# L-shaped electric sit-stand desk

**Who and why**
- Office fitters furnish corner workplaces where people sit for part of the day and stand for the rest.
- They want one corner desk whose two wings rise and sink together at the press of a key.

**Volume:** 2,000 desks a year.

**Size and mass**
- Fits a corner bay of 2,100 × 2,000 mm.
- Main wing at least 1,600 × 650 mm; side wing at least 900 × 550 mm beyond it.
- Work surface at 740 mm or lower when down, to line up with fixed desks; rises by at least 420 mm.
- Ships flat. Nothing that the fitter lifts weighs over 25 kg.
- One stock item serves left and right corners.

**Loads and duty**
- Lifts 100 kg spread over the tops, about 70 on the main wing and 30 on the side wing, at 20 mm/s or more.
- Stays at any height without power.
- Takes a 350 N lean on the main wing's free front corner at full height without permanent set.
- Doesn't tip with a 100 kg person sitting on any edge or corner.
- Up to two full up-and-down cycles in 20 minutes.
- Stops and backs off when it meets an obstacle, both ways.

**Use and surroundings**
- Dry, heated offices; floors out of level by up to 8 mm.
- 230 V, 50 Hz mains.
- Up and down keys, stored heights and a height display within reach of the seat.
- Both wings let cables through, including a 45 mm plug.

**Making**
- We have panel, sheet-metal, tube, welding, machining and coating shops. Regular suppliers cover castings, forgings, extrusions, springs, sintered parts, moulded plastics and rubber, glass, textiles, electronics and drives.

## Design

## What the brief asks of each leg

The load is about 1,000 N, and the moving tops and frame add an estimated 550 N. Over three legs that averages 520 N, and the leg at the corner of the L takes about 610 N (estimate). I size each leg for 700 N.

The lean acts 450 mm in front of the main column line: 350 N × 0.45 m = 158 N m. It is worst at full height, where the tubes overlap least.

## How many legs hold an L

| Choice | Options | Outcome |
|---|---|---|
| Legs | Two, under the main wing | The side wing's top and load, 400 N, hang 960 mm off the column line: 384 N m on the two columns for good, over twice the whole lean |
| | **Three** | One at each end of the L and one at the corner |
| | Four | A fourth drive, though three already suffice |
| Drive | One motor, cross shafts | Needs an angle gearbox at the corner, moved for the other hand |
| | **A motor per leg** | No shaft has to cross the corner; the controller is to keep step by Hall pulses |
| Column | Three sections | One more tube and another pair of guide levels |
| | **Two sections** | Reaches the rise within the low height |
| Screw | Single start, 2.5 lead | 600 rpm for 25 mm/s; 54% efficient at a friction of 0.06 |
| | **Four starts, 10 lead** | 150 rpm and 81%, but the load turns it back far harder, so it needs a brake |

## Fitting 459 mm of rise under a 720 mm desk

The closed stack is foot 36 + outer tube 587 + collar 4 + gap 25 + motor housing 46 + top 22 = 720 mm. The gap is for fingers: an outer tube and lead screw 21 mm longer would add as much rise, but close the housing to 4 mm above the collar, which can pinch a finger on a ledge 3 mm wide. The inner tube is 606 long. At full height, 1,179 mm, 118 mm of it is still inside the outer tube.

The outer tube is 60 × 75 and the inner 53 × 68, both with 1.5 mm walls and the longer side along the foot, where the lean acts. Even if one column took all 158 N m, the outer tube would see 158,000 / 8,660 mm³ = 18 MPa. The weak place is its mouth. Collar lands and lower pads are only about 102 mm apart at full height, so they press on thin walls with up to 1.5 kN. The collar therefore bears near the corners, over 8 mm of parallel land. Pads and collars come in thickness grades 0.1 apart, picked for each pair of tubes.

## Weight goes down the middle

Above the base plate, the column's two tubes only guide. Weight runs from the housing floor through a thrust bearing, the lead screw, an acetal nut and a 20 mm square support tube to the base plate, and by the outer tube's lower rim to the foot. The square tube also keeps the nut from turning.

The screw's longest free length is 463 mm. With a root of about 9 mm it buckles at π² × 210,000 × 322 / 463² = 3.1 kN, over four times the leg's load and 2.4 times the 1,300 N at which the current limit is to stop the motor.

The motor gives 80 W at 4,500 rpm, or 170 N mm. A 30:1 worm drive turns the screw at 150 rpm, so the desk moves at 150 × 10 / 60 = 25 mm/s. Lifting 700 N takes about 100 N mm at a friction of 0.06, and about 170, the motor's full rating, at 0.12.

## Staying up without power

A four-start screw turns back under load. The worm's lead angle is 4.5°, which locks above a friction of about 0.074. A wrap spring on a bronze drum adds drag when the desk sinks and slackens when it rises.

## A frame for either corner

Telescoping rails, 20 × 40 outside and 16 × 36 inside, join the columns and let the fitter match the frame to the tops. A 6 mm plate welded across the side wing's rails screws to the main rail at either end. The tops carry pilot holes for both hands; the side top turns half round for the other one.

The long feet stand 85 mm forward of their columns, since the top overhangs 450 mm in front and 300 behind.

At 750 kg/m³ the main top weighs 22.6 kg in 22 mm MDF. In 25 mm it would weigh 25.7 kg, over the limit.

## Pieces, materials and processes

| Pieces | Material | Process, and what it asks |
|---|---|---|
| Tops | Melamine-faced MDF | CNC routed; every hole from below |
| Edge bands, grommets | ABS | Strip cut and glued; grommets moulded |
| Columns, rails | S235 tube | Sawn, drilled or milled, powder coated; room for the coat in sliding fits |
| Feet, brackets, motor housings | S235 sheet | Cut, folded, welded; open bend reliefs |
| Base plates, foot soles and blocks, connector | S235, 6 mm | Cut flat; where tapped, 6 mm of thread for M6 |
| Support tube and plate | S235 | Welded, then zinc plated |
| Lead screw | C45 | Thread rolled, drive end turned and milled |
| Nut, collar, pads | Acetal | Moulded; even walls, draft |
| Worm wheel | Acetal | Turned, broached, hobbed; too thick to mould well |
| Gear case and cover | PA6-GF30 | Moulded; motor holes drilled |
| Brake drum; spring | Sintered bronze; spring steel | Pressed without undercuts; coiled |
| Keypad; its window and keys | PC-ABS; PC, silicone | Moulded |
| Control box; boards | PC-ABS V0; FR4 | Moulded; machine placed |
| Housing lids; joining plates | DC01, 1 mm; S235, 2.5 mm | Stamped and folded; laser-cut |
| Leveller pads | PA6 | Moulded round their studs |

Motors, bearings, power supply, leads, levellers' studs and screws are bought. Three motors at their 5 A limit draw 3 × 5 × 24 = 360 W, hence a 400 W supply. Machine screws come with a locking patch, as the motors shake them.

## From bench to corner

1. Weld the inner tube to the housing and the base plate to the outer tube; coat.
2. Put nut, stop washer, support tube and thrust bearing on the screw, and pass it up through the inner tube. Fit the upper bearing and clip.
3. Build the gearbox open on the screw: case with motor, wheel, drum, spring, cover. Close the lid.
4. Thread on the collar, fit the pads, slide on the outer tube and screw the support tube to its base.
5. On site, add feet, rails and corner plate, then tops, control box and keypad. Plug in, level and reset at the bottom stop.

## Against the brief

| Target | Verdict |
|---|---|
| Bay 2,100 × 2,000 | Met: 1,850 × 1,770 |
| Wings | Met: 1,850 × 750, and 1,020 × 650 |
| 740 or lower; 420 rise | Met: 720, or 728 with levellers 8 mm out; 459 |
| Floor 8 mm out | Met: 11 mm with the leveller nut still full |
| 25 kg a piece | Not assured: main top with bands, 23 kg, reaches 25 if the board is 820 kg/m³; its order must cap the density and leave room for packing |
| Ships flat | Met: tops, columns, feet and frame travel apart, none over 100 mm thick |
| Either hand | Met: the corner plate fits either end, and the tops have pilot holes for both |
| Lift 100 kg at 20 mm/s | Speed met: 25 mm/s. Load not shown: 700 N a leg against about 610 leaves 90 for drag in the guides, which must be worked out |
| Hold without power | To be tested: below a friction of 0.074 it rests partly on the motor's own drag |
| 350 N lean | To be tested: I estimate no set up to 400 N |
| No tipping | Met: 981 N × 0.196 m = 192 N m at the worst corner, against about 450 from the desk's own estimated 76 kg |
| Duty | Motor and supply met: 4 × 18.4 s = 74 s of an allowed 120. Brake heat to be tested |
| Obstacles | Missed: motor current is to sense them going up, and a jolt or tilt going down, but the sensor for that isn't chosen and the control software isn't written. To be worked out: a jolt-and-tilt sensor for the control board that also feels a squeeze under the side wing's far end, and the limits at which the software backs off. Then the squeeze on a hand or thigh must be measured under each wing |
| 230 V mains | Met: supply and cord are for 230 V; 400 W is 1.7 A before losses, and the cord takes 2.5 |
| 2,000 a year | To be worked out: shop hours and mould costs |
| Keys, stored heights, display | Keypad sits at the main wing's front edge; its functions are to be tested once the software is written |
| 45 mm plug | Met: 54.8 mm clear with the ring's cap out |

Weak spots that stay open:
- A person sitting near the main front corner at full height would bell the column's mouth by about 0.09 mm (estimate). It needs a thicker tube or a band round the mouth, unless the buyer allows the damage.
- The side wing's front corner hasn't been checked for the lean at the column's mouth. What 114 N m along the foot and 40 across it do there together must be worked out before release.

The model that follows doesn't have the jolt-and-tilt sensor yet, and that holds up its release.

design.py (build123d, millimetres) builds the pieces and their assembly, and ends with product, the parts list, where each made piece names the folder of its shop programs. Its other words: bodies: what moves as one, the first standing still; joins: how the copies of a body hold; joints: a tree, each at 0 in the pose drawn; stops: copies that meet at the end of a range; couples: gears, screws, belts and cables; cables: drawn only; order: each copy with the way it comes from, and how far; show: about six seconds of the product at work; carries: the load of its use; yearly: how many are made in a year; spec: the ratings, loads, sizes and flows of such a product. Part 1 of 2:

FILE: design.py
"""L-shaped electric sit-stand desk: two tops on three lead-screw columns."""
from math import acos, asin, atan2, cos, degrees, hypot, pi, radians, sin, tan

from build123d import *


# Tops
HEIGHT, LOWEST, TOP_T, BAND_T = 1179, 720, 22, 2
MAIN_L, MAIN_D, RETURN_L, RETURN_D = 1850, 750, 1020, 650
UNDER = HEIGHT - TOP_T
PILOT_D, PILOT_DEPTH = 3.5, 18
GROMMET_BORE, GROMMET_D, GROMMET_H, GROMMET_SLEEVE = 60, 72, 4.5, 26
CAP_D, CAP_SEAT, CAP_T, CAP_NOTCH = 58, 55, 2, 20
CAP_SKIRT, CAP_PLAY, CAP_FINGER, NUB, NUB_DOWN = 12, 0.15, 7, 0.5, 10.5
GROMMET_BACK, GROMMET_MAIN_END, GROMMET_RETURN_END = 130, 190, 215

# Places of the columns, and their travel from the standing height
LEG_X, LEG_END = 300, 130
RETURN_X, RETURN_Y = MAIN_D + RETURN_L - 115, MAIN_L - RETURN_D / 2
STROKE = HEIGHT - LOWEST

# Steel stock
SHEET, PLATE, WALL, BEND_R = 2.5, 6, 1.5, 2.5
BEND_OUT = BEND_R + SHEET
M3_CLEAR, M6_CLEAR, KEY_HOLE, WOOD_CLEAR = 3.4, 6.6, 12, 5.5
FIT_UP = 0.4  # a plate is so much smaller than the room it is welded into, and lies against one side
WELD_NUT_H, WELD_NUT_AF, WELD_NUT_HOLE = {6: 5, 8: 6.5}, {6: 11, 8: 14}, {6: 8, 8: 10.5}  # DIN 929, by thread

# Feet
FOOT_TOP, FOOT_W, FOOT_H, LONG_FLAT, SHORT_FLAT, FOOT_SHIFT = 36, 80, 15, 620, 340, 85
TOE_L, TOE_ANGLE, TOE_R, SIDE_NOSE, RELIEF_DEPTH = 37, 35, 4, 16, 1.5
SOLE_W, SOLE_OVER, SOLE_Z, LEVELLER_IN = FOOT_W - 2 * SHEET - FIT_UP, 5, FOOT_TOP - SHEET - 2 * PLATE, 15
# Each corner of the cover keeps an open bend relief
FOOT_BOLTS, FOOT_BLOCK = (48, 34), (100, 70)  # along and across the foot
GLIDE_D, GLIDE_H, GLIDE_WALL, GLIDE_HUB, GLIDE_RIBS = 48, 11, 2.5, 20, 8
STUD_AF, STUD_HEAD, STUD_L = 13, 5.3, 25  # ISO 4017 M8

# Columns: x runs along the rails, y along the foot
# Three alike, their collars level: a higher one eats into the 25 left for fingers under the housing, and a lower one cuts the overlap of 118
OUTER, OUTER_R, OUTER_L = (60, 75), 4, 587
INNER, INNER_R = (53, 68), 3
BORE = (OUTER[0] - 2 * WALL, OUTER[1] - 2 * WALL)
WINDOW, WINDOW_DOWN = (8, 4), 14
CATCH, BARB_L = WINDOW[1] / 2 - WINDOW_DOWN - 0.3, 3.6  # of a barb in its window
COLLAR_H, COLLAR_SKIRT, COLLAR_RELIEF = 4, 18, 0.25
LAND_W, LAND_L, LAND_IN, GUIDE_PLAY = 12, 8, 8, 0.1  # the inner tube's coat takes 0.07 of the play
TONGUE_W, TONGUE_T, TONGUE_SLIT, BARB_W, BARB = 12, 1.15, 1.5, 4, 0.8
PAD, PAD_UP, PEG_D, PEG_PITCH = (44, 20), 12, 6, 20
PAD_T = (BORE[0] - INNER[0]) / 2 - GUIDE_PLAY
STRUT, STRUT_PLATE, STRUT_BOLTS = 20, (26, 60), 42
BASE_Z = FOOT_TOP + 2  # the base plate's weld lies in this recess, and the tube's rim stands on the foot
STRUT_Z = BASE_Z + 2 * PLATE
NUT_L, NUT_BOSS, NUT_FLANGE, NUT_SKIRT, NUT_WALL, NUT_BARB, NUT_SOCKET = 28, 17, 3.5, 18, 2, 1.45, STRUT + 0.3
NUT_MOUTH, NUT_THREAD_L = 12.5, NUT_L - 4  # the mouth clears the screw's plain neck and run-out at the bottom stop

# Motor housings: x from the column's axis, z from the underside
HOUSING_W, HOUSING_H, HOUSING_T, HOUSING_BACK, HOUSING_FRONT = 100, 46, 3, -35, 170
HOUSING_Z = UNDER - HOUSING_H
DRIVE_Z = HOUSING_Z + HOUSING_T
THRUST_D, THRUST_H, THRUST_WASHER = 19, 7, 2  # thrust ball bearing F8-19M under the floor
NUT_Z = HOUSING_Z - STROKE - THRUST_H - NUT_L  # the bearing lands on the nut, so the bottom stop doesn't pull on the nut's barbs
STRUT_L, INNER_L = NUT_Z - STRUT_Z, HOUSING_Z - STROKE - BASE_Z - PLATE - 2
LID_T, LID_W, LID_LIP, LID_SCREWS, LID_SCREW_Z = 1, HOUSING_W - 1, 19, 56, 34
HOUSING_BOLTS, CLINCH_HOLE, FLOOR_HOLE, LEAD_SLOT, LEAD_FLANGE = (-10, 155), 8.7, 13, 10, 1.5
LEAD_Z = HOUSING_H - LID_LIP - LEAD_SLOT / 2 - LEAD_FLANGE  # the lid's lip keeps the grommet in its slot

# Drive, greased for life: z from the housing's floor
THREAD_D, THREAD_PITCH, STARTS, BLANK_D, PLAIN_L = 12, 2.5, 4, 10.5, 1
LEAD = THREAD_PITCH * STARTS
SCREW_L, SHOULDER_Z = DRIVE_Z - NUT_Z, -HOUSING_T - THRUST_H
BEARING_BORE, BEARING_D, BEARING_W, BEARING_LEDGE = 8, 22, 7, 18  # ball bearing 608
SEAT_D, END_D = BEARING_BORE + 0.005, BEARING_BORE - 0.1  # k5 under the bearings, which pass freely over the end
CLIP_GROOVE, CLIP_T, CLIP_Z = 6, 0.7, BEARING_W + 0.5  # DIN 6799, with room for the floor's coat and gauge
SQUARE, SQUARE_Z, SQUARE_TOP, TIP_THREAD, TIP_DEPTH, STOP_T = 6, 11, 35, 5, 12, 2
MODULE, TEETH, WORM_PD, WORM_TURNS, BACKLASH, WHEEL_W = 1.25, 30, 16, 7, 0.15, 12
HELIX = degrees(asin(MODULE / WORM_PD))
WHEEL_PD = MODULE * TEETH / cos(radians(HELIX))
WORM_LEAD = pi * WHEEL_PD / TEETH
WORM_Y, WORM_Z = (WHEEL_PD + WORM_PD) / 2, 20
WORM_AT = Pos(0, WORM_Y, WORM_Z) * Rot(Y=90)
HUB_D, SOCKET = 13, SQUARE + 0.1
WHEEL_TOP = WORM_Z + WHEEL_W / 2
DRUM_D, DRUM_H, DRUM_SOCKET, DRUM_SOCKET_R = 24, 7, SQUARE + 0.2, 0.6
WIRE, COILS, COIL_PITCH, TAIL_R, TAIL_L, SLOT_RIB = 1.8, 2, 2.6, 3.6, 4.5, (2.5, 6.5)
COIL_R, COIL_Z = (DRUM_D + WIRE) / 2 - 0.02, WHEEL_TOP + WIRE / 2 + 0.25
CASE, CASE_AT, CASE_R, CASE_WALL, CASE_TOP, CASE_BOSS, CASE_LIP, WASHER_T = (64, 64), (3, 7.5), 4, 2.5, 36, 7, 1.5, 0.5
CASE_BOLTS = [(x, y) for x in (-21, 21) for y in (-16, 13)]
MOTOR_D, MOTOR_L, SHAFT_D, BUSH_D, BUSH_FLANGE = 38, 92, 5, 9, (13, 2)
MOTOR_PILOT, MOTOR_PCD, MOTOR_TAP_DEPTH, MOTOR_FLANGE = 19, 32, 5, (39, 26)  # face mounting with two M3
CASE_BACK, MOTOR_FACE = CASE_AT[0] - CASE[0] / 2, CASE_AT[0] + CASE[0] / 2
MOTOR_SCREWS = [Rot(Z=a) * Pos(MOTOR_PCD / 2, 0, MOTOR_FACE) for a in (78, 258)]
MOTOR_HOLES = [(WORM_AT * Pos(0, 0, MOTOR_FACE), MOTOR_PILOT + 0.25)] + [(WORM_AT * screw, M3_CLEAR) for screw in MOTOR_SCREWS]

# Frame
RAIL, RAIL_L, RAIL_R = (20, 40), 515, 3
SLIDER, MAIN_SLIDER_L, RETURN_SLIDER_L = (16, 36), 940, 590
HOUSING_PLAY = 0.3  # a side, for two coats and the folds; the screws draw the housing's free walls out to the rails
RAIL_X, RAIL_Y, RAIL_Z = HOUSING_BACK - 1, (HOUSING_W + RAIL[0]) / 2 + HOUSING_PLAY, UNDER - RAIL[1] / 2
SLIDER_PLAY = (RAIL[0] - SLIDER[0]) / 2 - WALL
CLAMPS, RAIL_SCREWS = (RAIL_L - 130, RAIL_L - 30), (275, 345)
BRACKET_T, BRACKET_H, BRACKET_TIP, BRACKET_FLAT, BRACKET_FLANGE, BRACKET_HOLE = 3, 41, 27, 142, 30, 19
LEFT_ARMS, RIGHT_ARMS, RETURN_ARMS, BRACKET_END = (-380, 205), (-205, 380), (-195, 195), 30
CONNECTOR, CONNECTOR_BOLTS = (200, RAIL[1]), (-85, 0, 85)
CORNER_X = LEG_X + RAIL_Y + RAIL[0] / 2
CORNER_HOLES = [MAIN_L - LEG_END - RAIL_X - RETURN_Y - y for y in CONNECTOR_BOLTS[:2]]
CONNECTOR_KEY = MAIN_L - LEG_END - HOUSING_BOLTS[1] - RETURN_Y  # where a housing screw lies behind the connector
JOINER, JOINER_HOLES, JOINER_Y = (110, 60), (80, 36), (1290, 1760)

# Keypad: z out of its face
KEYPAD, KEYPAD_R, KEYPAD_TILT, KEYPAD_Y, KEYPAD_OUT = (150, 32), 3, 30, 168, 5
BEZEL_H, KEYPAD_WALL = 9.5, 1.8
KEYS, KEY, KEY_PITCH, KEY_X, KEY_PROUD = 7, 12.5, 16, 16, 1.5
DISPLAY, DISPLAY_X = (26, 13), -55.5
BULGE, BULGE_H = (55, 29), 8
PCB_T, KEY_PCB, KEY_PCB_Z, KEYPAD_SCREWS, KEYPAD_BOSS = 1.6, (144, 27.4), -6.8, (88, 21.6), 4.4
MAT_SKIN, MAT_RIB, STEM_D, STEM_GAP, SWITCH_H = 0.4, 1, 5, 0.25, 1.5
MOUNT_W, MOUNT_L, MOUNT_HOLES, MOUNT_HOLE_BACK, CORD_HOLE, CORD_X, CORD_Y = 78, 58, 44, 30, 9, 18, 5
BRACE_T, BRACE_PITCH, BRACE_FOOT = 2.2, 70, -10

# Control box: z away from the top, sockets toward +y
BOX, BOX_R, BOX_WALL, BOX_SPLIT, BOX_H, BOX_EAR, BOX_DRAFT = (370, 92), 6, 2.5, 8.5, 36, 24, 2
BOX_X, BOX_Y = 110, MAIN_L / 2
BOX_SCREWS, BOX_MOUNTS, BOX_BOSS = (BOX[0] + 14, 56), BOX[0] + 28, 7
PCB, PCB_X, PCB_HOLES = (160, 84), -100, (150, 74)
MOTOR_SOCKETS, KEYPAD_SOCKET, TERMINAL = (-28, 12, 52), -58, (73, -14)  # on the board
SOCKET_PEGS, SOCKET_PEG_Y = 8.4, PCB[1] / 2 - 6.6  # six-way sockets of 4.2 pitch
SUPPLY, SUPPLY_AT, SUPPLY_LUGS, INLET_X, INLET_Z = (160, 70, 28), (85, 7), 172, 135, 17
VENTS, VENT, VENT_PITCH = 14, (3, 50), 10
LEAD_X, CORD_RUN_X, CLIP_DROP = 205, 35, 7  # where the leads run
LEAD_CLIPS = [(LEAD_X, 480), (LEAD_X, 1180), (LEAD_X, 1380), (560, KEYPAD_Y + CORD_X), (420, 480),
              (700, RETURN_Y), (1250, RETURN_Y), (CORD_RUN_X, 1300)]
PLUG_AT = (CORD_RUN_X, 560)

EAST, WEST, NORTH, SOUTH, ABOVE, BELOW = (1, 0, 0), (-1, 0, 0), (0, 1, 0), (0, -1, 0), (0, 0, 1), (0, 0, -1)
BOTTOM, TOP = (Align.CENTER, Align.CENTER, Align.MIN), (Align.CENTER, Align.CENTER, Align.MAX)


def grid(dx, dy, x=0, y=0):
    return [(x + i * dx / 2, y + j * dy / 2) for i in (-1, 1) for j in (-1, 1)]


def grown(size, by):
    return size[0] + by, size[1] + by


def bracket_holes(arms):
    return arms[0] + BRACKET_END, sum(arms) / 2, arms[1] - BRACKET_END


def drafted(size, r, z0, z1, draft=0.6):
    """A block with round corners that narrows from z0 toward z1."""
    with BuildPart() as p:
        with BuildSketch(Plane((0, 0, z0), (1, 0, 0), (0, 0, z1 - z0))):
            RectangleRounded(*size, r)
        extrude(amount=abs(z1 - z0), taper=draft)
    return p.part


def post(d, z0, z1, draft=0.6):
    """A round boss or cored hole that narrows from z0 toward z1."""
    with BuildPart() as p:
        with BuildSketch(Plane((0, 0, z0), (1, 0, 0), (0, 0, z1 - z0))):
            Circle(d / 2)
        extrude(amount=abs(z1 - z0), taper=draft)
    return p.part


def turned(*profile):
    """A solid of revolution about z from (radius, z) corners."""
    with BuildPart() as p:
        with BuildSketch(Plane.XZ):
            Polygon(*profile, align=None)
        revolve(axis=Axis.Z)
    return p.part


def barbs(face, height, catch, length, width):
    """Two snap barbs on the faces at plus and minus y, with their lead-ins below the catch."""
    root = face - height / 3
    with BuildPart() as p:
        with BuildSketch(Plane.YZ):
            Polygon((root, catch), (root, catch - length), (face, catch - length), (face + height, catch - 0.8), (face + height, catch), align=None)
        extrude(amount=width / 2, both=True)
        mirror(about=Plane.XZ)
    return p.part


def tube(size, r, length, plane=Plane.XY):
    with BuildPart() as p:
        with BuildSketch(plane):
            RectangleRounded(*size, r)
            RectangleRounded(*grown(size, -2 * WALL), r - WALL, mode=Mode.SUBTRACT)
        extrude(amount=length)
    return p.part


def angle(u, v, t):
    """Section of a sheet bent at a radius of one thickness: its heel at the origin, its legs reaching to u and v."""
    su, sv = t * u / abs(u), t * v / abs(v)
    with BuildSketch() as s:
        Polygon((0, 0), (u, 0), (u, sv), (su, sv), (su, v), (0, v), align=None)
        fillet(s.vertices().sort_by_distance((su, sv, 0))[0], t)
        fillet(s.vertices().sort_by_distance((0, 0, 0))[0], 2 * t)
    return s.sketch


def channel(width, height, t=SHEET):
    """Section of a U bent from sheet at a radius of one thickness, standing on the origin."""
    with BuildSketch() as s:
        with Locations((0, height)):
            RectangleRounded(width, 2 * height, 2 * t)
            RectangleRounded(width - 2 * t, 2 * (height - t), t, mode=Mode.SUBTRACT)
        split(bisect_by=Plane.XZ.offset(-height))
    return s.sketch


# Each column's frame, and where things stand on the tops
LEGS = [Location((LEG_X, LEG_END, 0), (0, 0, 90)), Location((LEG_X, MAIN_L - LEG_END, 0), (0, 0, -90)),
        Location((RETURN_X, RETURN_Y, 0), (0, 0, 180))]
CORNER = Pos(CORNER_X + PLATE - RAIL_X, RETURN_Y)
ARMS = [LEFT_ARMS, RIGHT_ARMS, RETURN_ARMS]
RAILS = [end * Pos(RAIL_X, side * RAIL_Y, RAIL_Z) * Rot(X=90 - 90 * side) for end in LEGS + [CORNER] for side in (1, -1)]
FEET = [Pos(LEG_X + FOOT_SHIFT, LEG_END), Pos(LEG_X + FOOT_SHIFT, MAIN_L - LEG_END), Pos(RETURN_X, RETURN_Y) * Rot(Z=90)]
KEYPAD_AT = Pos(MAIN_D + KEYPAD_OUT, KEYPAD_Y, UNDER) * Rot(Z=90) * Rot(X=90 - KEYPAD_TILT) * Pos(0, -KEYPAD[1] / 2)
BOX_AT = Pos(BOX_X, BOX_Y, UNDER) * Rot(Z=90) * Rot(X=180)
MAIN_AT, RETURN_AT = (MAIN_D / 2, MAIN_L / 2), (MAIN_D + RETURN_L / 2, MAIN_L - RETURN_D / 2)
MAIN_GROMMETS = [(GROMMET_BACK, y) for y in (GROMMET_MAIN_END, MAIN_L - GROMMET_MAIN_END)]
RETURN_GROMMETS = [(MAIN_D + x, MAIN_L - GROMMET_BACK) for x in (GROMMET_RETURN_END, RETURN_L - GROMMET_RETURN_END)]


def spot(frame, x=0, y=0, z=0):
    return tuple((frame * Pos(x, y, z)).position)


ARM_FIXINGS = [spot(leg, RAIL_X - BRACKET_HOLE, y)[:2] for leg, arms in zip(LEGS, ARMS) for y in bracket_holes(arms)]
RAIL_FIXINGS = [spot(rail, RAIL_SCREWS[k % 2])[:2] for k, rail in enumerate(RAILS)]
BOX_FIXINGS = [spot(BOX_AT, s * BOX_MOUNTS / 2)[:2] for s in (-1, 1)]
EDGE_FIXINGS = ([p for y in JOINER_Y for p in grid(*JOINER_HOLES, MAIN_D, y)]
                + [(MAIN_D + KEYPAD_OUT - MOUNT_HOLE_BACK, KEYPAD_Y + s * MOUNT_HOLES / 2) for s in (-1, 1)])
FIXINGS = ARM_FIXINGS + RAIL_FIXINGS + BOX_FIXINGS + EDGE_FIXINGS
# The return fits the other end too: its frame moves across, its top turns half round, and the keypad changes ends
OTHER_HAND = [(x, y + MAIN_L - 2 * RETURN_Y) for x, y in ARM_FIXINGS[6:] + RAIL_FIXINGS[4:]] + [(x, MAIN_L - y) for x, y in EDGE_FIXINGS]
PILOTS = FIXINGS + [(x, y) if x < MAIN_D else (2 * RETURN_AT[0] - x, MAIN_L - y) for x, y in OTHER_HAND]


def holes_in(size, centre, places):
    """Those of the places that lie in a top, measured from its centre."""
    local = [(x - centre[0], y - centre[1]) for x, y in places]
    return [(x, y) for x, y in local if abs(x) < size[0] / 2 and abs(y) < size[1] / 2]


# ---------------------------------------------------------------- tops

def top(size, centre):
    with BuildPart() as p:
        Box(*grown(size, -2 * BAND_T), TOP_T, align=BOTTOM)
        with Locations(holes_in(size, centre, MAIN_GROMMETS + RETURN_GROMMETS)):
            Hole(GROMMET_BORE / 2)
        with Locations(holes_in(size, centre, PILOTS)):
            Cylinder(PILOT_D / 2, PILOT_DEPTH, align=BOTTOM, mode=Mode.SUBTRACT)
    return p.part


def make_main_top():
    return top((MAIN_D, MAIN_L), MAIN_AT)


def make_return_top():
    return top((RETURN_L, RETURN_D), RETURN_AT)


def band(length):
    with BuildPart() as p:
        Box(length, BAND_T, TOP_T)
    return p.part


def make_main_side_band():
    return band(MAIN_L)


def make_main_end_band():
    return band(MAIN_D - 2 * BAND_T)


def make_return_side_band():
    return band(RETURN_L)


def make_return_end_band():
    return band(RETURN_D - 2 * BAND_T)


def make_grommet_ring():
    sleeve, seat, ledge, catch = GROMMET_BORE / 2 - 0.1, CAP_SEAT / 2, GROMMET_H - CAP_T, -TOP_T - 0.5
    step = ledge - NUB_DOWN  # the cap's nubs click in below it
    with BuildPart() as p:
        add(turned((sleeve, 0), (GROMMET_D / 2, 0), (GROMMET_D / 2, 1), (CAP_D / 2 + 2.5, GROMMET_H), (CAP_D / 2 + 0.15, GROMMET_H),
                   (CAP_D / 2 + 0.15, ledge), (seat - 0.1, ledge), (seat, step + 1.2), (seat + NUB, step + 0.3),
                   (seat + NUB + 0.2, -GROMMET_SLEEVE), (sleeve - 0.3, -GROMMET_SLEEVE)))
        with GridLocations(TONGUE_W, 0, 2, 1):  # two tongues snap under the top
            add(drafted((3, GROMMET_D), 0.5, -GROMMET_SLEEVE, step - 2), mode=Mode.SUBTRACT)
        add(barbs(sleeve - 0.3, 1.1, catch, GROMMET_SLEEVE + catch, BARB_W))
    return p.part


def make_grommet_cap():
    """Clicks into the ring with about 8 N, and can be turned."""
    skirt = CAP_SEAT / 2 - CAP_PLAY
    with BuildPart() as nub:
        with BuildSketch(Plane.XZ):
            Polygon((skirt - 0.5, 1.7 - NUB_DOWN), (skirt - 0.5, -CAP_SKIRT + 0.1), (skirt + NUB, -0.2 - NUB_DOWN), (skirt + NUB, -NUB_DOWN), align=None)
        revolve(axis=Axis.Z, revolution_arc=8)
    with BuildPart() as p:
        add(turned((0, 0), (skirt - 1.7, 0), (skirt - 1.58, -CAP_SKIRT), (skirt - 0.12, -CAP_SKIRT), (skirt, 0), (CAP_D / 2, 0), (CAP_D / 2, CAP_T), (0, CAP_T)))
        with PolarLocations(skirt, 2, start_angle=90), GridLocations(0, CAP_FINGER + 2, 1, 2):  # two springy fingers
            add(drafted((6, 2), 0.5, -CAP_SKIRT, 0), mode=Mode.SUBTRACT)
        with PolarLocations(0, 2, start_angle=86):
            add(nub.part)
        with BuildSketch():  # way out for cables
            with Locations((-CAP_D / 2, 0)):
                RectangleRounded(CAP_NOTCH + 4, CAP_NOTCH, 6)
        extrude(amount=CAP_T, mode=Mode.SUBTRACT)
        with Locations((-CAP_D / 2, 0)):
            add(drafted((CAP_NOTCH + 5, CAP_NOTCH + 1), 6, -CAP_SKIRT, 0), mode=Mode.SUBTRACT)
    return p.part

# ---------------------------------------------------------------- feet

def foot(flat, column_x):
    """Bent cover with two sides and two sloped toes; z = 0 is its upper face."""
    end, side_end = flat / 2, flat / 2 - SHEET
    toe = Pos(end, 0, -BEND_OUT) * Rot(Y=TOE_ANGLE) * Pos(0, 0, BEND_R)
    with BuildPart() as p:
        with BuildSketch(Plane.YZ):
            add(channel(FOOT_W, FOOT_H), rotation=180)
        extrude(amount=side_end)
        with BuildSketch(Plane.XZ.offset(FOOT_W / 2 - SHEET), Plane.XZ.offset(-FOOT_W / 2)):
            Polygon((side_end, -BEND_OUT), (side_end, -FOOT_H), (side_end + SIDE_NOSE, -FOOT_H), align=None)
        extrude(amount=SHEET)
        with Locations((side_end + SHEET / 2, 0, 0)):  # neck between the bend reliefs
            Box(SHEET, FOOT_W - 2 * (BEND_OUT + RELIEF_DEPTH), SHEET, align=TOP)
        with BuildSketch(Plane.YZ.offset(end)):
            Rectangle(FOOT_W, SHEET, align=(Align.CENTER, Align.MAX))
        revolve(axis=Axis((end, 0, -BEND_OUT), (0, 1, 0)), revolution_arc=TOE_ANGLE)
        with BuildSketch(Plane(toe)) as s:
            Rectangle(TOE_L, FOOT_W, align=(Align.MIN, Align.CENTER))
            fillet(s.vertices().group_by(Axis.X)[-1], TOE_R)
        extrude(amount=SHEET)
        mirror(about=Plane.YZ)
        with Locations(grid(*FOOT_BOLTS, column_x)):
            Hole(M6_CLEAR / 2)
    return p.part


def make_long_foot():
    return foot(LONG_FLAT, -FOOT_SHIFT)


def make_short_foot():
    return foot(SHORT_FLAT, 0)


def sole(flat, column_x):
    """Closes the foot to a box and carries the levellers' nuts."""
    with BuildPart() as p:
        with BuildSketch():
            with Locations((0, FIT_UP / 2)):
                RectangleRounded(flat + 2 * SOLE_OVER, SOLE_W, 3)
            with Locations(grid(*FOOT_BOLTS, column_x)):
                Circle(KEY_HOLE / 2, mode=Mode.SUBTRACT)
            with GridLocations(flat - 2 * LEVELLER_IN, 0, 2, 1):
                Circle(WELD_NUT_HOLE[8] / 2, mode=Mode.SUBTRACT)
        extrude(amount=PLATE)
    return p.part


def make_long_sole():
    return sole(LONG_FLAT, -FOOT_SHIFT)


def make_short_sole():
    return sole(SHORT_FLAT, 0)


def make_foot_block():
    """Fills the foot under the column, so that the screws clamp through solid steel."""
    with BuildPart() as p:
        with BuildSketch():
            RectangleRounded(*FOOT_BLOCK, 4)
            with Locations(grid(*FOOT_BOLTS)):
                Circle(M6_CLEAR / 2, mode=Mode.SUBTRACT)
        extrude(amount=PLATE)
    return p.part


def make_leveller_pad():
    r, ceiling = GLIDE_D / 2, GLIDE_H - GLIDE_WALL
    with BuildPart() as p:
        add(turned((0, 0), (r - 1.5, 0), (r, 2), (r - 0.2, GLIDE_H - 1), (r - 1.2, GLIDE_H), (0, GLIDE_H)))
        with BuildSketch() as pockets:  # ribbed underside
            Circle(r - GLIDE_WALL - 0.5)
            Circle(GLIDE_HUB / 2, mode=Mode.SUBTRACT)
            with PolarLocations(0, GLIDE_RIBS // 2, angular_range=180):
                Rectangle(GLIDE_D, 1.6, mode=Mode.SUBTRACT)
        extrude(amount=ceiling, taper=1, mode=Mode.SUBTRACT)
        add(Pos(0, 0, GLIDE_WALL + STUD_HEAD) * Rot(X=180) * make_leveller_stud(), mode=Mode.SUBTRACT)
    return p.part


# ---------------------------------------------------------------- columns

def windowed_tube(size, r, length):
    with BuildPart() as p:
        add(tube(size, r, length))
        with BuildSketch(Plane.XZ):
            with Locations((0, length - WINDOW_DOWN)):
                SlotOverall(*WINDOW)
        extrude(amount=size[1], both=True, mode=Mode.SUBTRACT)
    return p.part


def make_outer_tube():
    return windowed_tube(OUTER, OUTER_R, OUTER_L)


def make_inner_tube():
    with BuildPart() as p:
        add(tube(INNER, INNER_R, INNER_L))
        with BuildSketch(Plane.XZ, Plane.YZ):  # for the pads' pegs
            with Locations((-PEG_PITCH / 2, PAD_UP), (PEG_PITCH / 2, PAD_UP)):
                Circle(PEG_D / 2)
        extrude(amount=INNER[1], both=True, mode=Mode.SUBTRACT)
    return p.part


def make_base_plate():
    with BuildPart() as p:
        with BuildSketch():
            with Locations((FIT_UP / 2, FIT_UP / 2)):
                RectangleRounded(*grown(BORE, -FIT_UP), 3)
            with Locations(grid(*FOOT_BOLTS[::-1])):
                Circle(3, mode=Mode.SUBTRACT)
        extrude(amount=PLATE)
        with Locations(Rot(X=180)), GridLocations(0, STRUT_BOLTS, 1, 2):
            CounterSinkHole(M6_CLEAR / 2, 6.72, counter_sink_angle=90)  # ISO 10642 M6
    return p.part


def make_collar():
    """Upper guide of the inner tube; z = 0 is the outer tube's mouth."""
    face = BORE[1] / 2 - COLLAR_RELIEF
    with BuildPart() as land:  # fills the gap between the tubes; its upper part has no draft, so that it bears inside the rim
        with Locations((-PAD_T / 2, 0)):
            add(drafted((PAD_T, LAND_W), 0.3, 0, -LAND_L, 0))
            add(drafted((PAD_T, LAND_W), 0.3, -LAND_L, -COLLAR_SKIRT))
    with BuildPart() as p:
        add(drafted(grown(OUTER, -0.5), OUTER_R, 0, COLLAR_H, 5))
        add(drafted(grown(BORE, -2 * COLLAR_RELIEF), OUTER_R - WALL, 0, -COLLAR_SKIRT))
        add(drafted(grown(INNER, 1.2), INNER_R + 0.3, -COLLAR_SKIRT, 0), mode=Mode.SUBTRACT)
        add(drafted(grown(INNER, 0.8), INNER_R + 0.1, COLLAR_H, 0), mode=Mode.SUBTRACT)
        # eight lands bear at the corners, where the tubes are true and stiff, and leave their seams and bowed walls free
        with Locations([Rot(Z=90 * k) * Pos(BORE[k % 2] / 2, s * (INNER[1 - k % 2] / 2 - LAND_IN)) for k in range(4) for s in (-1, 1)]):
            add(land.part)
        # two thin tongues with barbs, free to bend with the inner tube in place
        add(drafted((TONGUE_W + 1, 2 * (face - TONGUE_T) + 0.3), 0.5, -COLLAR_SKIRT, -1, 0.5), mode=Mode.SUBTRACT)
        with GridLocations(TONGUE_W + TONGUE_SLIT, 0, 2, 1):
            add(drafted((TONGUE_SLIT + 0.3, OUTER[1] + 2), 0.5, -COLLAR_SKIRT, -1), mode=Mode.SUBTRACT)
        add(barbs(face - 0.2, BARB + 0.2, CATCH, BARB_L, BARB_W))
    return p.part


def make_slide_pad():
    """Its pegs sit in the inner tube, and the outer tube keeps it there."""
    with BuildPart() as p:
        with BuildSketch():
            RectangleRounded(*PAD, 3)
        extrude(amount=PAD_T)
        chamfer(p.edges().group_by(Axis.Z)[-1], 0.5)
        with GridLocations(PEG_PITCH, 0, 2, 1):
            Cylinder(PEG_D / 2 - 0.05, WALL + 0.5, align=TOP)
            Cylinder(PEG_D / 2 - 1.3, WALL + 0.5, align=TOP, mode=Mode.SUBTRACT)
    return p.part


def make_support_tube():
    return windowed_tube((STRUT, STRUT), RAIL_R, STRUT_L)


def make_support_plate():
    with BuildPart() as p:
        with BuildSketch():
            RectangleRounded(*STRUT_PLATE, 4)
            with GridLocations(0, STRUT_BOLTS, 1, 2):
                Circle(3, mode=Mode.SUBTRACT)
        extrude(amount=PLATE)
    return p.part


def nut_cap(top_z=NUT_FLANGE):
    return drafted((NUT_SOCKET + 2 * NUT_WALL + 0.4,) * 2, 4.5, -NUT_SKIRT, top_z)


def nut_windows():
    """Openings over the barbs, through which the mould forms their catches."""
    return [Pos(0, s * (NUT_SOCKET / 2 - 0.55)) * drafted((BARB_W + 1, NUT_BARB + 0.5), 0.2, NUT_FLANGE, CATCH) for s in (-1, 1)]


def make_lead_nut():
    """Caps the square support tube, which keeps it from turning; its barbs carry the foot when the desk is lifted."""
    with BuildPart() as p:
        add(nut_cap())
        add(post(NUT_BOSS, NUT_FLANGE, NUT_L))
        add(drafted((NUT_SOCKET + 0.3,) * 2, 2.5, -NUT_SKIRT, 0, 0.55), mode=Mode.SUBTRACT)
        with GridLocations(9.5, 0, 2, 1):
            add(drafted((2, 2 * STRUT), 0.5, -NUT_SKIRT, -1), mode=Mode.SUBTRACT)
        add(barbs(NUT_SOCKET / 2 + 0.15, -NUT_BARB, CATCH, BARB_L, BARB_W))
        add(nut_windows(), mode=Mode.SUBTRACT)
        add(post(NUT_MOUTH, NUT_L, NUT_THREAD_L), mode=Mode.SUBTRACT)
        Hole(THREAD_D / 2)
    return p.part


def make_lead_screw():
    """Rolled thread of four starts and 10 lead; its shoulder carries the thrust bearing, and that the housing."""
    seat, end, groove, run_out = SEAT_D / 2, END_D / 2, CLIP_GROOVE / 2, SHOULDER_Z - PLAIN_L
    with BuildPart() as p:
        add(turned((0, -SCREW_L), (THREAD_D / 2, -SCREW_L), (THREAD_D / 2, run_out), (BLANK_D / 2, run_out), (BLANK_D / 2, SHOULDER_Z),
                   (seat, SHOULDER_Z), (seat, CLIP_Z), (groove, CLIP_Z), (groove, CLIP_Z + CLIP_T + 0.05),
                   (end, CLIP_Z + CLIP_T + 0.05), (end, SQUARE_TOP - 0.6), (end - 0.6, SQUARE_TOP), (0, SQUARE_TOP)))
        with BuildSketch(Plane.XY.offset(SQUARE_Z)):
            Circle(BLANK_D / 2)
            Rectangle(SQUARE, SQUARE, mode=Mode.SUBTRACT)
        extrude(amount=SQUARE_TOP, mode=Mode.SUBTRACT)
        with Locations((0, 0, -SCREW_L)):
            Cylinder(TIP_THREAD / 2, TIP_DEPTH, align=BOTTOM, mode=Mode.SUBTRACT)
    return p.part


# ---------------------------------------------------------------- drive

def make_motor_housing():
    length, middle, wall_h = HOUSING_FRONT - HOUSING_BACK, (HOUSING_FRONT + HOUSING_BACK) / 2, HOUSING_H - LID_T
    with BuildPart() as p:
        with BuildSketch(Plane.YZ.offset(middle)):
            add(channel(HOUSING_W, wall_h, HOUSING_T))
        extrude(amount=length / 2 - 2 * HOUSING_T, both=True)
        with BuildSketch(Plane.XZ):
            with Locations((middle, 0)):
                add(channel(length, wall_h, HOUSING_T))
        extrude(amount=HOUSING_W / 2 - 2 * HOUSING_T, both=True)
        Hole(FLOOR_HOLE / 2)
        with Locations(CASE_BOLTS):
            Hole(1.5)
        with Locations([Plane.XZ * Pos(x, RAIL_Z - HOUSING_Z) for x in HOUSING_BOLTS]):
            Hole(CLINCH_HOLE / 2)
        with BuildSketch(Plane.YZ.offset(HOUSING_FRONT)):
            SlotCenterPoint((0, HOUSING_H), (0, LEAD_Z), LEAD_SLOT)  # the motor's lead is laid in from above, with its plug on
            with Locations((-LID_SCREWS / 2, LID_SCREW_Z), (LID_SCREWS / 2, LID_SCREW_Z)):
                Circle(1.5)
        extrude(amount=-HOUSING_T, mode=Mode.SUBTRACT)
    return p.part


def make_housing_lid():
    """Its heel lies on the origin."""
    with BuildPart() as p:
        with BuildSketch(Plane.XZ):
            add(angle(HOUSING_BACK - HOUSING_FRONT, -LID_LIP, LID_T))
        extrude(amount=LID_W / 2, both=True)
        with Locations([Plane.YZ * Pos(s * LID_SCREWS / 2, LID_SCREW_Z - HOUSING_H) for s in (-1, 1)]):
            Hole(M3_CLEAR / 2, 2 * LID_T)
    return p.part


def gear_shell(far):
    """Outside of one half of the gear case, from the worm's plane to z = far."""
    return Pos(*CASE_AT) * drafted(CASE, CASE_R, WORM_Z, far)


def rebate(play=0):
    """Inner half of the rim, where the case's lip locates the cover."""
    return Pos(*CASE_AT) * drafted(grown(CASE, play - CASE_WALL), CASE_R - CASE_WALL / 2, WORM_Z, WORM_Z + CASE_LIP + 2 * play)


def worm_lane():
    """The lip is left out along the worm and the motor's screws."""
    return Pos(CASE_AT[0], WORM_Y - 6) * drafted((CASE[0] + 2, 30), 0.5, WORM_Z, WORM_Z + 2 * CASE_LIP, 0)


def gear_half(far, floor):
    """One half of the gear case, hollow as far as its floor, with bosses and a saddle for the bush."""
    with BuildPart() as p:
        add(gear_shell(far))
        with Locations(CASE_AT):
            add(drafted(grown(CASE, -2 * CASE_WALL), CASE_R - CASE_WALL, WORM_Z, floor), mode=Mode.SUBTRACT)
        with Locations(CASE_BOLTS):
            add(post(CASE_BOSS, floor, WORM_Z))
        with Locations(WORM_AT * Pos(0, 0, CASE_BACK)):
            Hole(BUSH_D / 2, 2 * CASE_WALL)
    return p.part


def gear_case_blank():
    with BuildPart() as p:
        add(gear_half(0, BEARING_W + CASE_WALL))
        add(rebate() - worm_lane())
        with Locations(CASE_AT):
            add(drafted(grown(CASE, -2 * CASE_WALL), CASE_R - CASE_WALL, WORM_Z, WORM_Z + CASE_LIP, 0), mode=Mode.SUBTRACT)
            add(drafted(grown(CASE, -2 * CASE_WALL - 0.4), CASE_R - CASE_WALL, 0, BEARING_W), mode=Mode.SUBTRACT)
        add(post(BEARING_D + 2 * CASE_WALL, BEARING_W, 0))
        for x, y in CASE_BOLTS:  # ribs tie the bearing's seat to the screws
            span = hypot(x, y) - BEARING_D / 2
            add(Rot(Z=degrees(atan2(y, x))) * Pos((BEARING_D + span) / 2, 0) * drafted((span - 1, 2), 0.5, BEARING_W, 0))
        with Locations(CASE_BOLTS):
            add(post(CASE_BOSS, BEARING_W, 0))
            add(post(M3_CLEAR + 0.4, WORM_Z, 0), mode=Mode.SUBTRACT)
        Cylinder(BEARING_D / 2 + 0.01, BEARING_W, align=BOTTOM, mode=Mode.SUBTRACT)  # the bearing is shut in between ledge and housing
        Hole(BEARING_LEDGE / 2)
        with Locations((MOTOR_FACE - CASE_WALL / 2, WORM_Y)):
            add([drafted((CASE_WALL, MOTOR_FLANGE[0]), 0.5, WORM_Z, WORM_Z + s * MOTOR_FLANGE[1] / 2) for s in (-1, 1)])
    return p.part


def make_gear_case():
    with BuildPart() as p:
        add(gear_case_blank())
        for at, d in MOTOR_HOLES:
            with Locations(at):
                Hole(d / 2, CASE_WALL + 0.5)
    return p.part


def flange_room():
    """Where the motor's flange stands up into the cover."""
    return Pos(MOTOR_FACE, WORM_Y) * drafted(grown((2 * CASE_WALL, MOTOR_FLANGE[0]), 0.8), 0.5, WORM_Z, WORM_Z + MOTOR_FLANGE[1] / 2 + 0.4)


def make_gear_cover():
    ceiling = CASE_TOP - CASE_WALL
    with BuildPart() as p:
        add(gear_half(CASE_TOP, ceiling))
        add([flange_room(), rebate(0.1) - worm_lane()], mode=Mode.SUBTRACT)
        with Locations((TAIL_R, -COIL_R - TAIL_R - SLOT_RIB[1] / 2 - 0.5)), GridLocations(WIRE + SLOT_RIB[0] + 0.3, 0, 2, 1):  # slot for the spring's tail
            add(drafted(SLOT_RIB, 0.5, ceiling, ceiling - 4))
        with Locations(CASE_BOLTS):
            add(post(M3_CLEAR + 0.3, WORM_Z, CASE_TOP), mode=Mode.SUBTRACT)
        Hole(HUB_D / 2 + 0.12)
    return p.part


def make_worm_wheel():
    pitch_r, pressure = WHEEL_PD / 2, radians(20)
    base_r, root_r, tip_r = pitch_r * cos(pressure), pitch_r - 1.25 * MODULE, pitch_r + MODULE
    twist = degrees(WHEEL_W * tan(radians(HELIX)) / pitch_r)

    def flank(r, tooth, side):
        roll = acos(min(1, base_r / r))
        half = (pi * MODULE - 2 * BACKLASH) / (4 * pitch_r) + tan(pressure) - pressure - tan(roll) + roll
        a = 2 * pi * tooth / TEETH + side * half - radians(twist / 2)
        return r * cos(a), r * sin(a)

    with BuildSketch() as teeth:
        with BuildLine():
            for k in range(TEETH):
                for side in (-1, 1):
                    ThreePointArc(*[flank(r, k, side) for r in (root_r, pitch_r, tip_r)])
                Line(flank(tip_r, k, -1), flank(tip_r, k, 1))
                Line(flank(root_r, k, 1), flank(root_r, k + 1, -1))
        make_face()
    rim = Solid.extrude_linear_with_rotation(teeth.sketch.face(), (0, 0, 0), (0, 0, WHEEL_W), twist)
    with BuildPart() as p:
        add(Pos(0, 0, WHEEL_TOP - WHEEL_W) * rim)
        add(post(HUB_D, SQUARE_Z, WORM_Z, 0))
        Box(SOCKET, SOCKET, CASE_TOP, align=BOTTOM, mode=Mode.SUBTRACT)
    return p.part


def make_brake_drum():
    """Sits on the screw's square above the wheel and takes the brake's heat; its spigot runs in the gear cover."""
    with BuildPart() as p:
        with Locations((0, 0, WHEEL_TOP)):
            Cylinder(DRUM_D / 2, DRUM_H, align=BOTTOM)
            Cylinder(HUB_D / 2, CASE_TOP - WHEEL_TOP, align=BOTTOM)
        with BuildSketch():
            RectangleRounded(DRUM_SOCKET, DRUM_SOCKET, DRUM_SOCKET_R)
        extrude(amount=CASE_TOP, mode=Mode.SUBTRACT)
    return p.part


def make_brake_spring():
    """Sinking winds it tighter on the drum, to about 1000 N mm, which the motor overcomes; lifting opens it to 300."""
    with BuildPart() as p:
        with BuildLine() as path:
            coil = Helix(COIL_PITCH, COILS * COIL_PITCH, COIL_R)
            knee = TangentArc(coil @ 1, coil @ 1 + (TAIL_R, TAIL_R, 0.05), tangent=coil % 1)
            Line(knee @ 1, knee @ 1 + (knee % 1) * TAIL_L)
        with BuildSketch(Plane(coil @ 0, z_dir=coil % 0)):
            Circle(WIRE / 2)
        sweep(path=path.wire())
    return p.part


# ---------------------------------------------------------------- frame

def rail_holes():
    """(wall, diameter, places). Each screw goes in through a large hole and bears on the wall opposite."""
    bolts = [x - RAIL_X for x in HOUSING_BOLTS]
    rows = [(SOUTH, M6_CLEAR, bolts), (NORTH, KEY_HOLE, bolts), (NORTH, M6_CLEAR, CORNER_HOLES), (SOUTH, KEY_HOLE, CORNER_HOLES), (SOUTH, WELD_NUT_HOLE[6], CLAMPS),
            (ABOVE, WOOD_CLEAR, RAIL_SCREWS[:1]), (BELOW, KEY_HOLE, RAIL_SCREWS[:1]), (BELOW, WOOD_CLEAR, RAIL_SCREWS[1:]), (ABOVE, KEY_HOLE, RAIL_SCREWS[1:])]
    return [(wall, d, [(x, wall[1] * RAIL[0] / 2, wall[2] * RAIL[1] / 2) for x in xs]) for wall, d, xs in rows]


def make_outer_rail():
    """Runs along x from the bracket; its -y side lies on the motor housing."""
    with BuildPart() as p:
        add(tube(RAIL, RAIL_R, RAIL_L, Plane.YZ))
        for wall, d, places in rail_holes():
            with Locations([Plane(at, z_dir=wall) for at in places]):
                Hole(d / 2, 2 * WALL)
    return p.part


def make_main_inner_rail():
    return tube(SLIDER, RAIL_R, MAIN_SLIDER_L, Plane.YZ.offset(-MAIN_SLIDER_L / 2))


def make_return_inner_rail():
    return tube(SLIDER, RAIL_R, RETURN_SLIDER_L, Plane.YZ.offset(-RETURN_SLIDER_L / 2))


def bracket_web(arms):
    """Lower edge of a bracket as (y, depth, corner radius)."""
    return [(arms[0], BRACKET_TIP, 4), (-BRACKET_FLAT / 2, BRACKET_H, 20), (BRACKET_FLAT / 2, BRACKET_H, 20), (arms[1], BRACKET_TIP, 4)]


def bracket(arms):
    """Tapered arm, welded across the ends of two rails; its flange takes the top."""
    with BuildPart() as p:
        with BuildSketch(Plane.XZ.offset(-arms[1])):
            add(angle(-BRACKET_FLANGE, -BRACKET_H, BRACKET_T))
        extrude(amount=arms[1] - arms[0])
        with BuildSketch(Plane.YZ) as s:
            Polygon((arms[0], 0), *[(y, -depth) for y, depth, _ in bracket_web(arms)], (arms[1], 0), align=None)
            for y, depth, r in bracket_web(arms):
                fillet(s.vertices().sort_by_distance((y, -depth, 0))[0], r)
        extrude(amount=-BRACKET_FLANGE, mode=Mode.INTERSECT)
        with Locations([(-BRACKET_HOLE, y) for y in bracket_holes(arms)]):
            Hole(WOOD_CLEAR / 2)
    return p.part


def make_left_bracket():
    return bracket(LEFT_ARMS)


def make_right_bracket():
    return bracket(RIGHT_ARMS)

def make_return_bracket():
    return bracket(RETURN_ARMS)

def make_corner_connector():
    """Welded across the return's rails and screwed to the main rail, in either hand; a housing screw is reached through it."""
    with BuildPart() as p:
        with BuildSketch():
            RectangleRounded(*CONNECTOR, 4)
            with Locations([(x, 0) for x in CONNECTOR_BOLTS]):
                Circle(3, mode=Mode.SUBTRACT)
            with GridLocations(2 * CONNECTOR_KEY, 0, 2, 1):
                Circle(KEY_HOLE / 2, mode=Mode.SUBTRACT)
        extrude(amount=PLATE)
    return p.part


def make_joining_plate():
    with BuildPart() as p:
        with BuildSketch():
            RectangleRounded(*JOINER, 6)
            with Locations(grid(*JOINER_HOLES)):
                Circle(WOOD_CLEAR / 2, mode=Mode.SUBTRACT)
        extrude(amount=SHEET)
    return p.part


# ---------------------------------------------------------------- keypad

KEY_XS = [KEY_X + (k - (KEYS - 1) / 2) * KEY_PITCH for k in range(KEYS)]
MOUNT = Plane(Pos(0, KEYPAD[1] / 2) * Rot(X=KEYPAD_TILT - 90))  # the top's underside, seen from the keypad
BACK_Z = -BEZEL_H - KEYPAD_WALL


def make_keypad_bezel():
    with BuildPart() as p:
        add(drafted(KEYPAD, KEYPAD_R, -BEZEL_H, 0, 1))
        fillet(p.edges().group_by(Axis.Z)[-1], 1)
        add(drafted(grown(KEYPAD, -2 * KEYPAD_WALL), KEYPAD_R - KEYPAD_WALL, -BEZEL_H, -KEYPAD_WALL), mode=Mode.SUBTRACT)
        with BuildSketch():
            with Locations([(x, 0) for x in KEY_XS]):
                RectangleRounded(KEY + 0.5, KEY + 0.5, 1.75)
            with Locations((DISPLAY_X, 0)):
                RectangleRounded(*grown(DISPLAY, 0.2), 1.6)
        extrude(amount=-KEYPAD_WALL, mode=Mode.SUBTRACT)
        with Locations(grid(*KEYPAD_SCREWS)):
            add(post(KEYPAD_BOSS, -KEYPAD_WALL, KEY_PCB_Z))
            add(post(1.75, KEY_PCB_Z, -1.2, 0), mode=Mode.SUBTRACT)
    return p.part


def make_key_mat():
    """Seven keys on a thin skin that flexes under 2 N; a stem under each presses its switch."""
    skin = -KEYPAD_WALL - MAT_SKIN
    with BuildPart() as p:
        with Locations((KEY_X, 0)):
            add(drafted((KEYS * KEY_PITCH + MAT_RIB, KEY_PITCH + MAT_RIB), 1.5, -KEYPAD_WALL, KEY_PCB_Z))
        with Locations([(x, 0) for x in KEY_XS]):
            add(drafted((KEY_PITCH - MAT_RIB,) * 2, 1, KEY_PCB_Z, skin), mode=Mode.SUBTRACT)
            add(drafted((KEY, KEY), 1.5, -KEYPAD_WALL, KEY_PROUD, 2))
            add(post(STEM_D, skin, KEY_PCB_Z + SWITCH_H + STEM_GAP, 2))
    return p.part


def make_display_window():
    with BuildPart() as p:
        add(drafted(DISPLAY, 1.5, -KEYPAD_WALL, 0))
        add(drafted(grown(DISPLAY, 3), 1.5, -KEYPAD_WALL, -KEYPAD_WALL - 1))  # glue flange
    return p.part


def bulge_room():
    return drafted(grown(BULGE, -2 * KEYPAD_WALL), 1.2, -BEZEL_H, BACK_Z - BULGE_H + KEYPAD_WALL, 1)


def keypad_brace():
    """A rib from the keypad's back to the end of its tongue."""
    tip = spot(MOUNT.location, 0, MOUNT_L - 2, 1 - SHEET)[1:]
    with BuildPart() as p:
        with BuildSketch(Plane.YZ):
            Polygon((BRACE_FOOT, BACK_Z), tip, (KEYPAD[1] / 2 + 5, BACK_Z), align=None)
        extrude(amount=BRACE_T, both=True)
        add(drafted((BRACE_T, 2 * MOUNT_L), 0.5, BACK_Z, -MOUNT_L), mode=Mode.INTERSECT)
    return p.part


def make_keypad_back():
    board = KEY_PCB_Z - PCB_T
    with BuildPart() as p:
        with BuildSketch(MOUNT):  # tongue under the top
            Polygon((-MOUNT_W / 2, 0), (MOUNT_W / 2, 0), (MOUNT_W / 2 - 2, MOUNT_L), (2 - MOUNT_W / 2, MOUNT_L), align=None)
        extrude(amount=-SHEET)
        split(bisect_by=Plane.XY.offset(-BEZEL_H), keep=Keep.BOTTOM)
        with BuildSketch(Plane.XY.offset(-BEZEL_H)):
            RectangleRounded(*KEYPAD, KEYPAD_R)
            Rectangle(MOUNT_W - 4, KEYPAD[1] / 2 + BEZEL_H * tan(radians(KEYPAD_TILT)), align=(Align.CENTER, Align.MIN))
        extrude(amount=-KEYPAD_WALL)
        with GridLocations(BRACE_PITCH, 0, 2, 1):
            add(keypad_brace())
        add(drafted(BULGE, 3, BACK_Z, BACK_Z - BULGE_H, 1))
        add(bulge_room(), mode=Mode.SUBTRACT)
        with BuildSketch(Plane.XY.offset(-BEZEL_H)):  # lip and bosses that carry the board
            RectangleRounded(*grown(KEYPAD, -2 * KEYPAD_WALL - 0.3), 1.2)
            Rectangle(*grown(KEYPAD, -2 * KEYPAD_WALL - 2.7), mode=Mode.SUBTRACT)
            with Locations(grid(*KEYPAD_SCREWS)):
                Circle(2.6)
        extrude(amount=board + BEZEL_H)
        with Locations(grid(*KEYPAD_SCREWS)):
            Cylinder(1.2, 2 * -BACK_Z, mode=Mode.SUBTRACT)
        with Locations((CORD_X, CORD_Y)):
            Hole(CORD_HOLE / 2)
        with Locations([MOUNT * Pos(s * MOUNT_HOLES / 2, MOUNT_HOLE_BACK) for s in (-1, 1)]):
            Hole(WOOD_CLEAR / 2, 2 * SHEET)
    return p.part


def bare_board(size, holes, d):
    with BuildPart() as p:
        with BuildSketch():
            Rectangle(*size)
            with Locations(grid(*holes)):
                Circle(d / 2, mode=Mode.SUBTRACT)
        extrude(amount=PCB_T)
    return p.part


def make_keypad_board():
    return bare_board(KEY_PCB, KEYPAD_SCREWS, 2.4)


# ---------------------------------------------------------------- control box

SUPPLY_POSTS = [(SUPPLY_AT[0] + s * SUPPLY_LUGS / 2, SUPPLY_AT[1]) for s in (-1, 1)]
BOX_POSTS = grid(*PCB_HOLES, PCB_X) + SUPPLY_POSTS + grid(*BOX_SCREWS)


def make_control_board():
    with BuildPart() as p:
        add(bare_board(PCB, PCB_HOLES, 3.2))
        with Locations([(x, SOCKET_PEG_Y) for x in MOTOR_SOCKETS]), GridLocations(SOCKET_PEGS, 0, 2, 1):
            Hole(1.5)
    return p.part


def make_box_base():
    with BuildPart() as p:
        with BuildSketch():
            RectangleRounded(BOX[0] + 2 * BOX_EAR, BOX[1] + 2, BOX_R)
            with GridLocations(BOX_MOUNTS, 0, 2, 1):
                Circle(WOOD_CLEAR / 2, mode=Mode.SUBTRACT)
        extrude(amount=BOX_WALL)
        add(drafted(grown(BOX, 0.2), BOX_R, BOX_WALL, BOX_SPLIT, 1))
        add(drafted(grown(BOX, -3.5), BOX_R - 2, BOX_SPLIT, BOX_WALL, 1), mode=Mode.SUBTRACT)
        with Locations(BOX_POSTS):
            add(post(BOX_BOSS, BOX_WALL, BOX_SPLIT, 1))
            add(post(2.3, BOX_SPLIT, 1, 0), mode=Mode.SUBTRACT)
    return p.part


def box_shell(top_z=BOX_H):
    return drafted(BOX, BOX_R, BOX_SPLIT, top_z, BOX_DRAFT)


def make_box_cover():
    ports = [(PCB_X + x, 17, 16) for x in MOTOR_SOCKETS] + [(PCB_X + KEYPAD_SOCKET, 15, 10), (INLET_X, 24, 16)]
    with BuildPart() as p:
        add(box_shell())
        fillet(p.edges().group_by(Axis.Z)[-1], 3)
        with BuildSketch(Plane.XY.offset(BOX_SPLIT)):
            with Locations(grid(BOX_SCREWS[0] - 4, BOX_SCREWS[1])):
                RectangleRounded(14, 11, 3)
            with Locations(grid(*BOX_SCREWS)):
                Circle(1.7, mode=Mode.SUBTRACT)
        extrude(amount=BOX_WALL)
        add(drafted(grown(BOX, -2 * BOX_WALL), BOX_R - BOX_WALL, BOX_SPLIT, BOX_H - BOX_WALL, BOX_DRAFT), mode=Mode.SUBTRACT)
        for x, w, h in ports:
            with Locations((x, BOX[1] / 2)):
                add(drafted((w, 14), 1, BOX_SPLIT, BOX_SPLIT + h, BOX_DRAFT), mode=Mode.SUBTRACT)
        with BuildSketch(Plane.XY.offset(BOX_H)):
            with Locations((SUPPLY_AT[0], 0), (PCB_X, 0)), GridLocations(VENT_PITCH, 0, VENTS, 1):
                SlotOverall(VENT[1], VENT[0], rotation=90)
        extrude(amount=-BOX_WALL, mode=Mode.SUBTRACT)
    return p.part


# ---------------------------------------------------------------- bought parts

def cap_screw(d, length, head_d, key):
    """ISO 4762."""
    with BuildPart() as p:
        add(turned((0, -length), (0.4 * d, -length), (d / 2, 0.1 * d - length), (d / 2, 0), (head_d / 2, 0), (head_d / 2, 0.9 * d),
                   (head_d / 2 - 0.1 * d, d), (0, d)))
        with BuildSketch(Plane.XY.offset(d)):
            RegularPolygon(key / 2, 6, major_radius=False)
        extrude(amount=-0.55 * d, mode=Mode.SUBTRACT)
    return p.part


def tapping_screw(d, length):
    with BuildPart() as p:
        add(turned((0, -length), (0.1 * d, -length), (d / 2, 0.8 * d - length), (d / 2, 0), (0.95 * d, 0), (0.95 * d, 0.48 * d),
                   (0.63 * d, 0.83 * d), (0, 0.83 * d)))
        with Locations((0, 0, 0.83 * d)), PolarLocations(0, 2, angular_range=180):
            Box(0.9 * d, 0.2 * d, 0.45 * d, align=TOP, mode=Mode.SUBTRACT)
    return p.part


def weld_nut(thread):
    with BuildPart() as p:
        with BuildSketch():
            RegularPolygon(WELD_NUT_AF[thread] / 2, 6, major_radius=False)
        extrude(amount=WELD_NUT_H[thread])
        Cylinder(WELD_NUT_HOLE[thread] / 2 - 0.05, 0.8, align=TOP)
        Hole(thread / 2)
    return p.part


def ring(bore, d, height):
    return turned((bore / 2, 0), (d / 2, 0), (d / 2, height), (bore / 2, height))


def make_plate_screw():
    with BuildPart() as p:
        add(turned((0, -12), (2.4, -12), (3, -11.4), (3, -3.72), (6.72, 0), (0, 0)))
        with BuildSketch():
            RegularPolygon(2, 6, major_radius=False)
        extrude(amount=-2.6, mode=Mode.SUBTRACT)
    return p.part


def make_leveller_stud():
    with BuildPart() as p:
        with BuildSketch():
            RegularPolygon(STUD_AF / 2, 6, major_radius=False)
        extrude(amount=STUD_HEAD)
        Cylinder(4, STUD_L, align=TOP)
    return p.part


def make_clinch_nut():
    return turned((3, -0.9), (4.35, -0.9), (4.35, 0), (5.5, 0), (5.5, 4), (3, 4))


def make_e_clip():
    with BuildPart() as p:
        add(ring(CLIP_GROOVE, 12, CLIP_T))
        with BuildSketch():
            Polygon((0, -2.6), (6, -3), (6, 3), (0, 2.6), align=None)
        extrude(amount=CLIP_T, mode=Mode.SUBTRACT)
    return p.part


def make_motor():
    """Along z from the worm's middle."""
    face, r, cap = MOTOR_FACE, MOTOR_D / 2, MOTOR_FACE + MOTOR_L - 12
    with BuildPart() as p:
        add(turned((0, face), (r - 1, face), (r, face + 1), (r, cap), (r - 2, cap), (r - 2, face + MOTOR_L), (0, face + MOTOR_L)))
        with Locations((0, 0, face)):
            Cylinder(MOTOR_PILOT / 2, CASE_WALL, align=TOP)
        with Locations(MOTOR_SCREWS):
            Cylinder(1.5, MOTOR_TAP_DEPTH, align=BOTTOM, mode=Mode.SUBTRACT)
        Cylinder(4.03, face + 30, align=BOTTOM, mode=Mode.SUBTRACT)
    return p.part
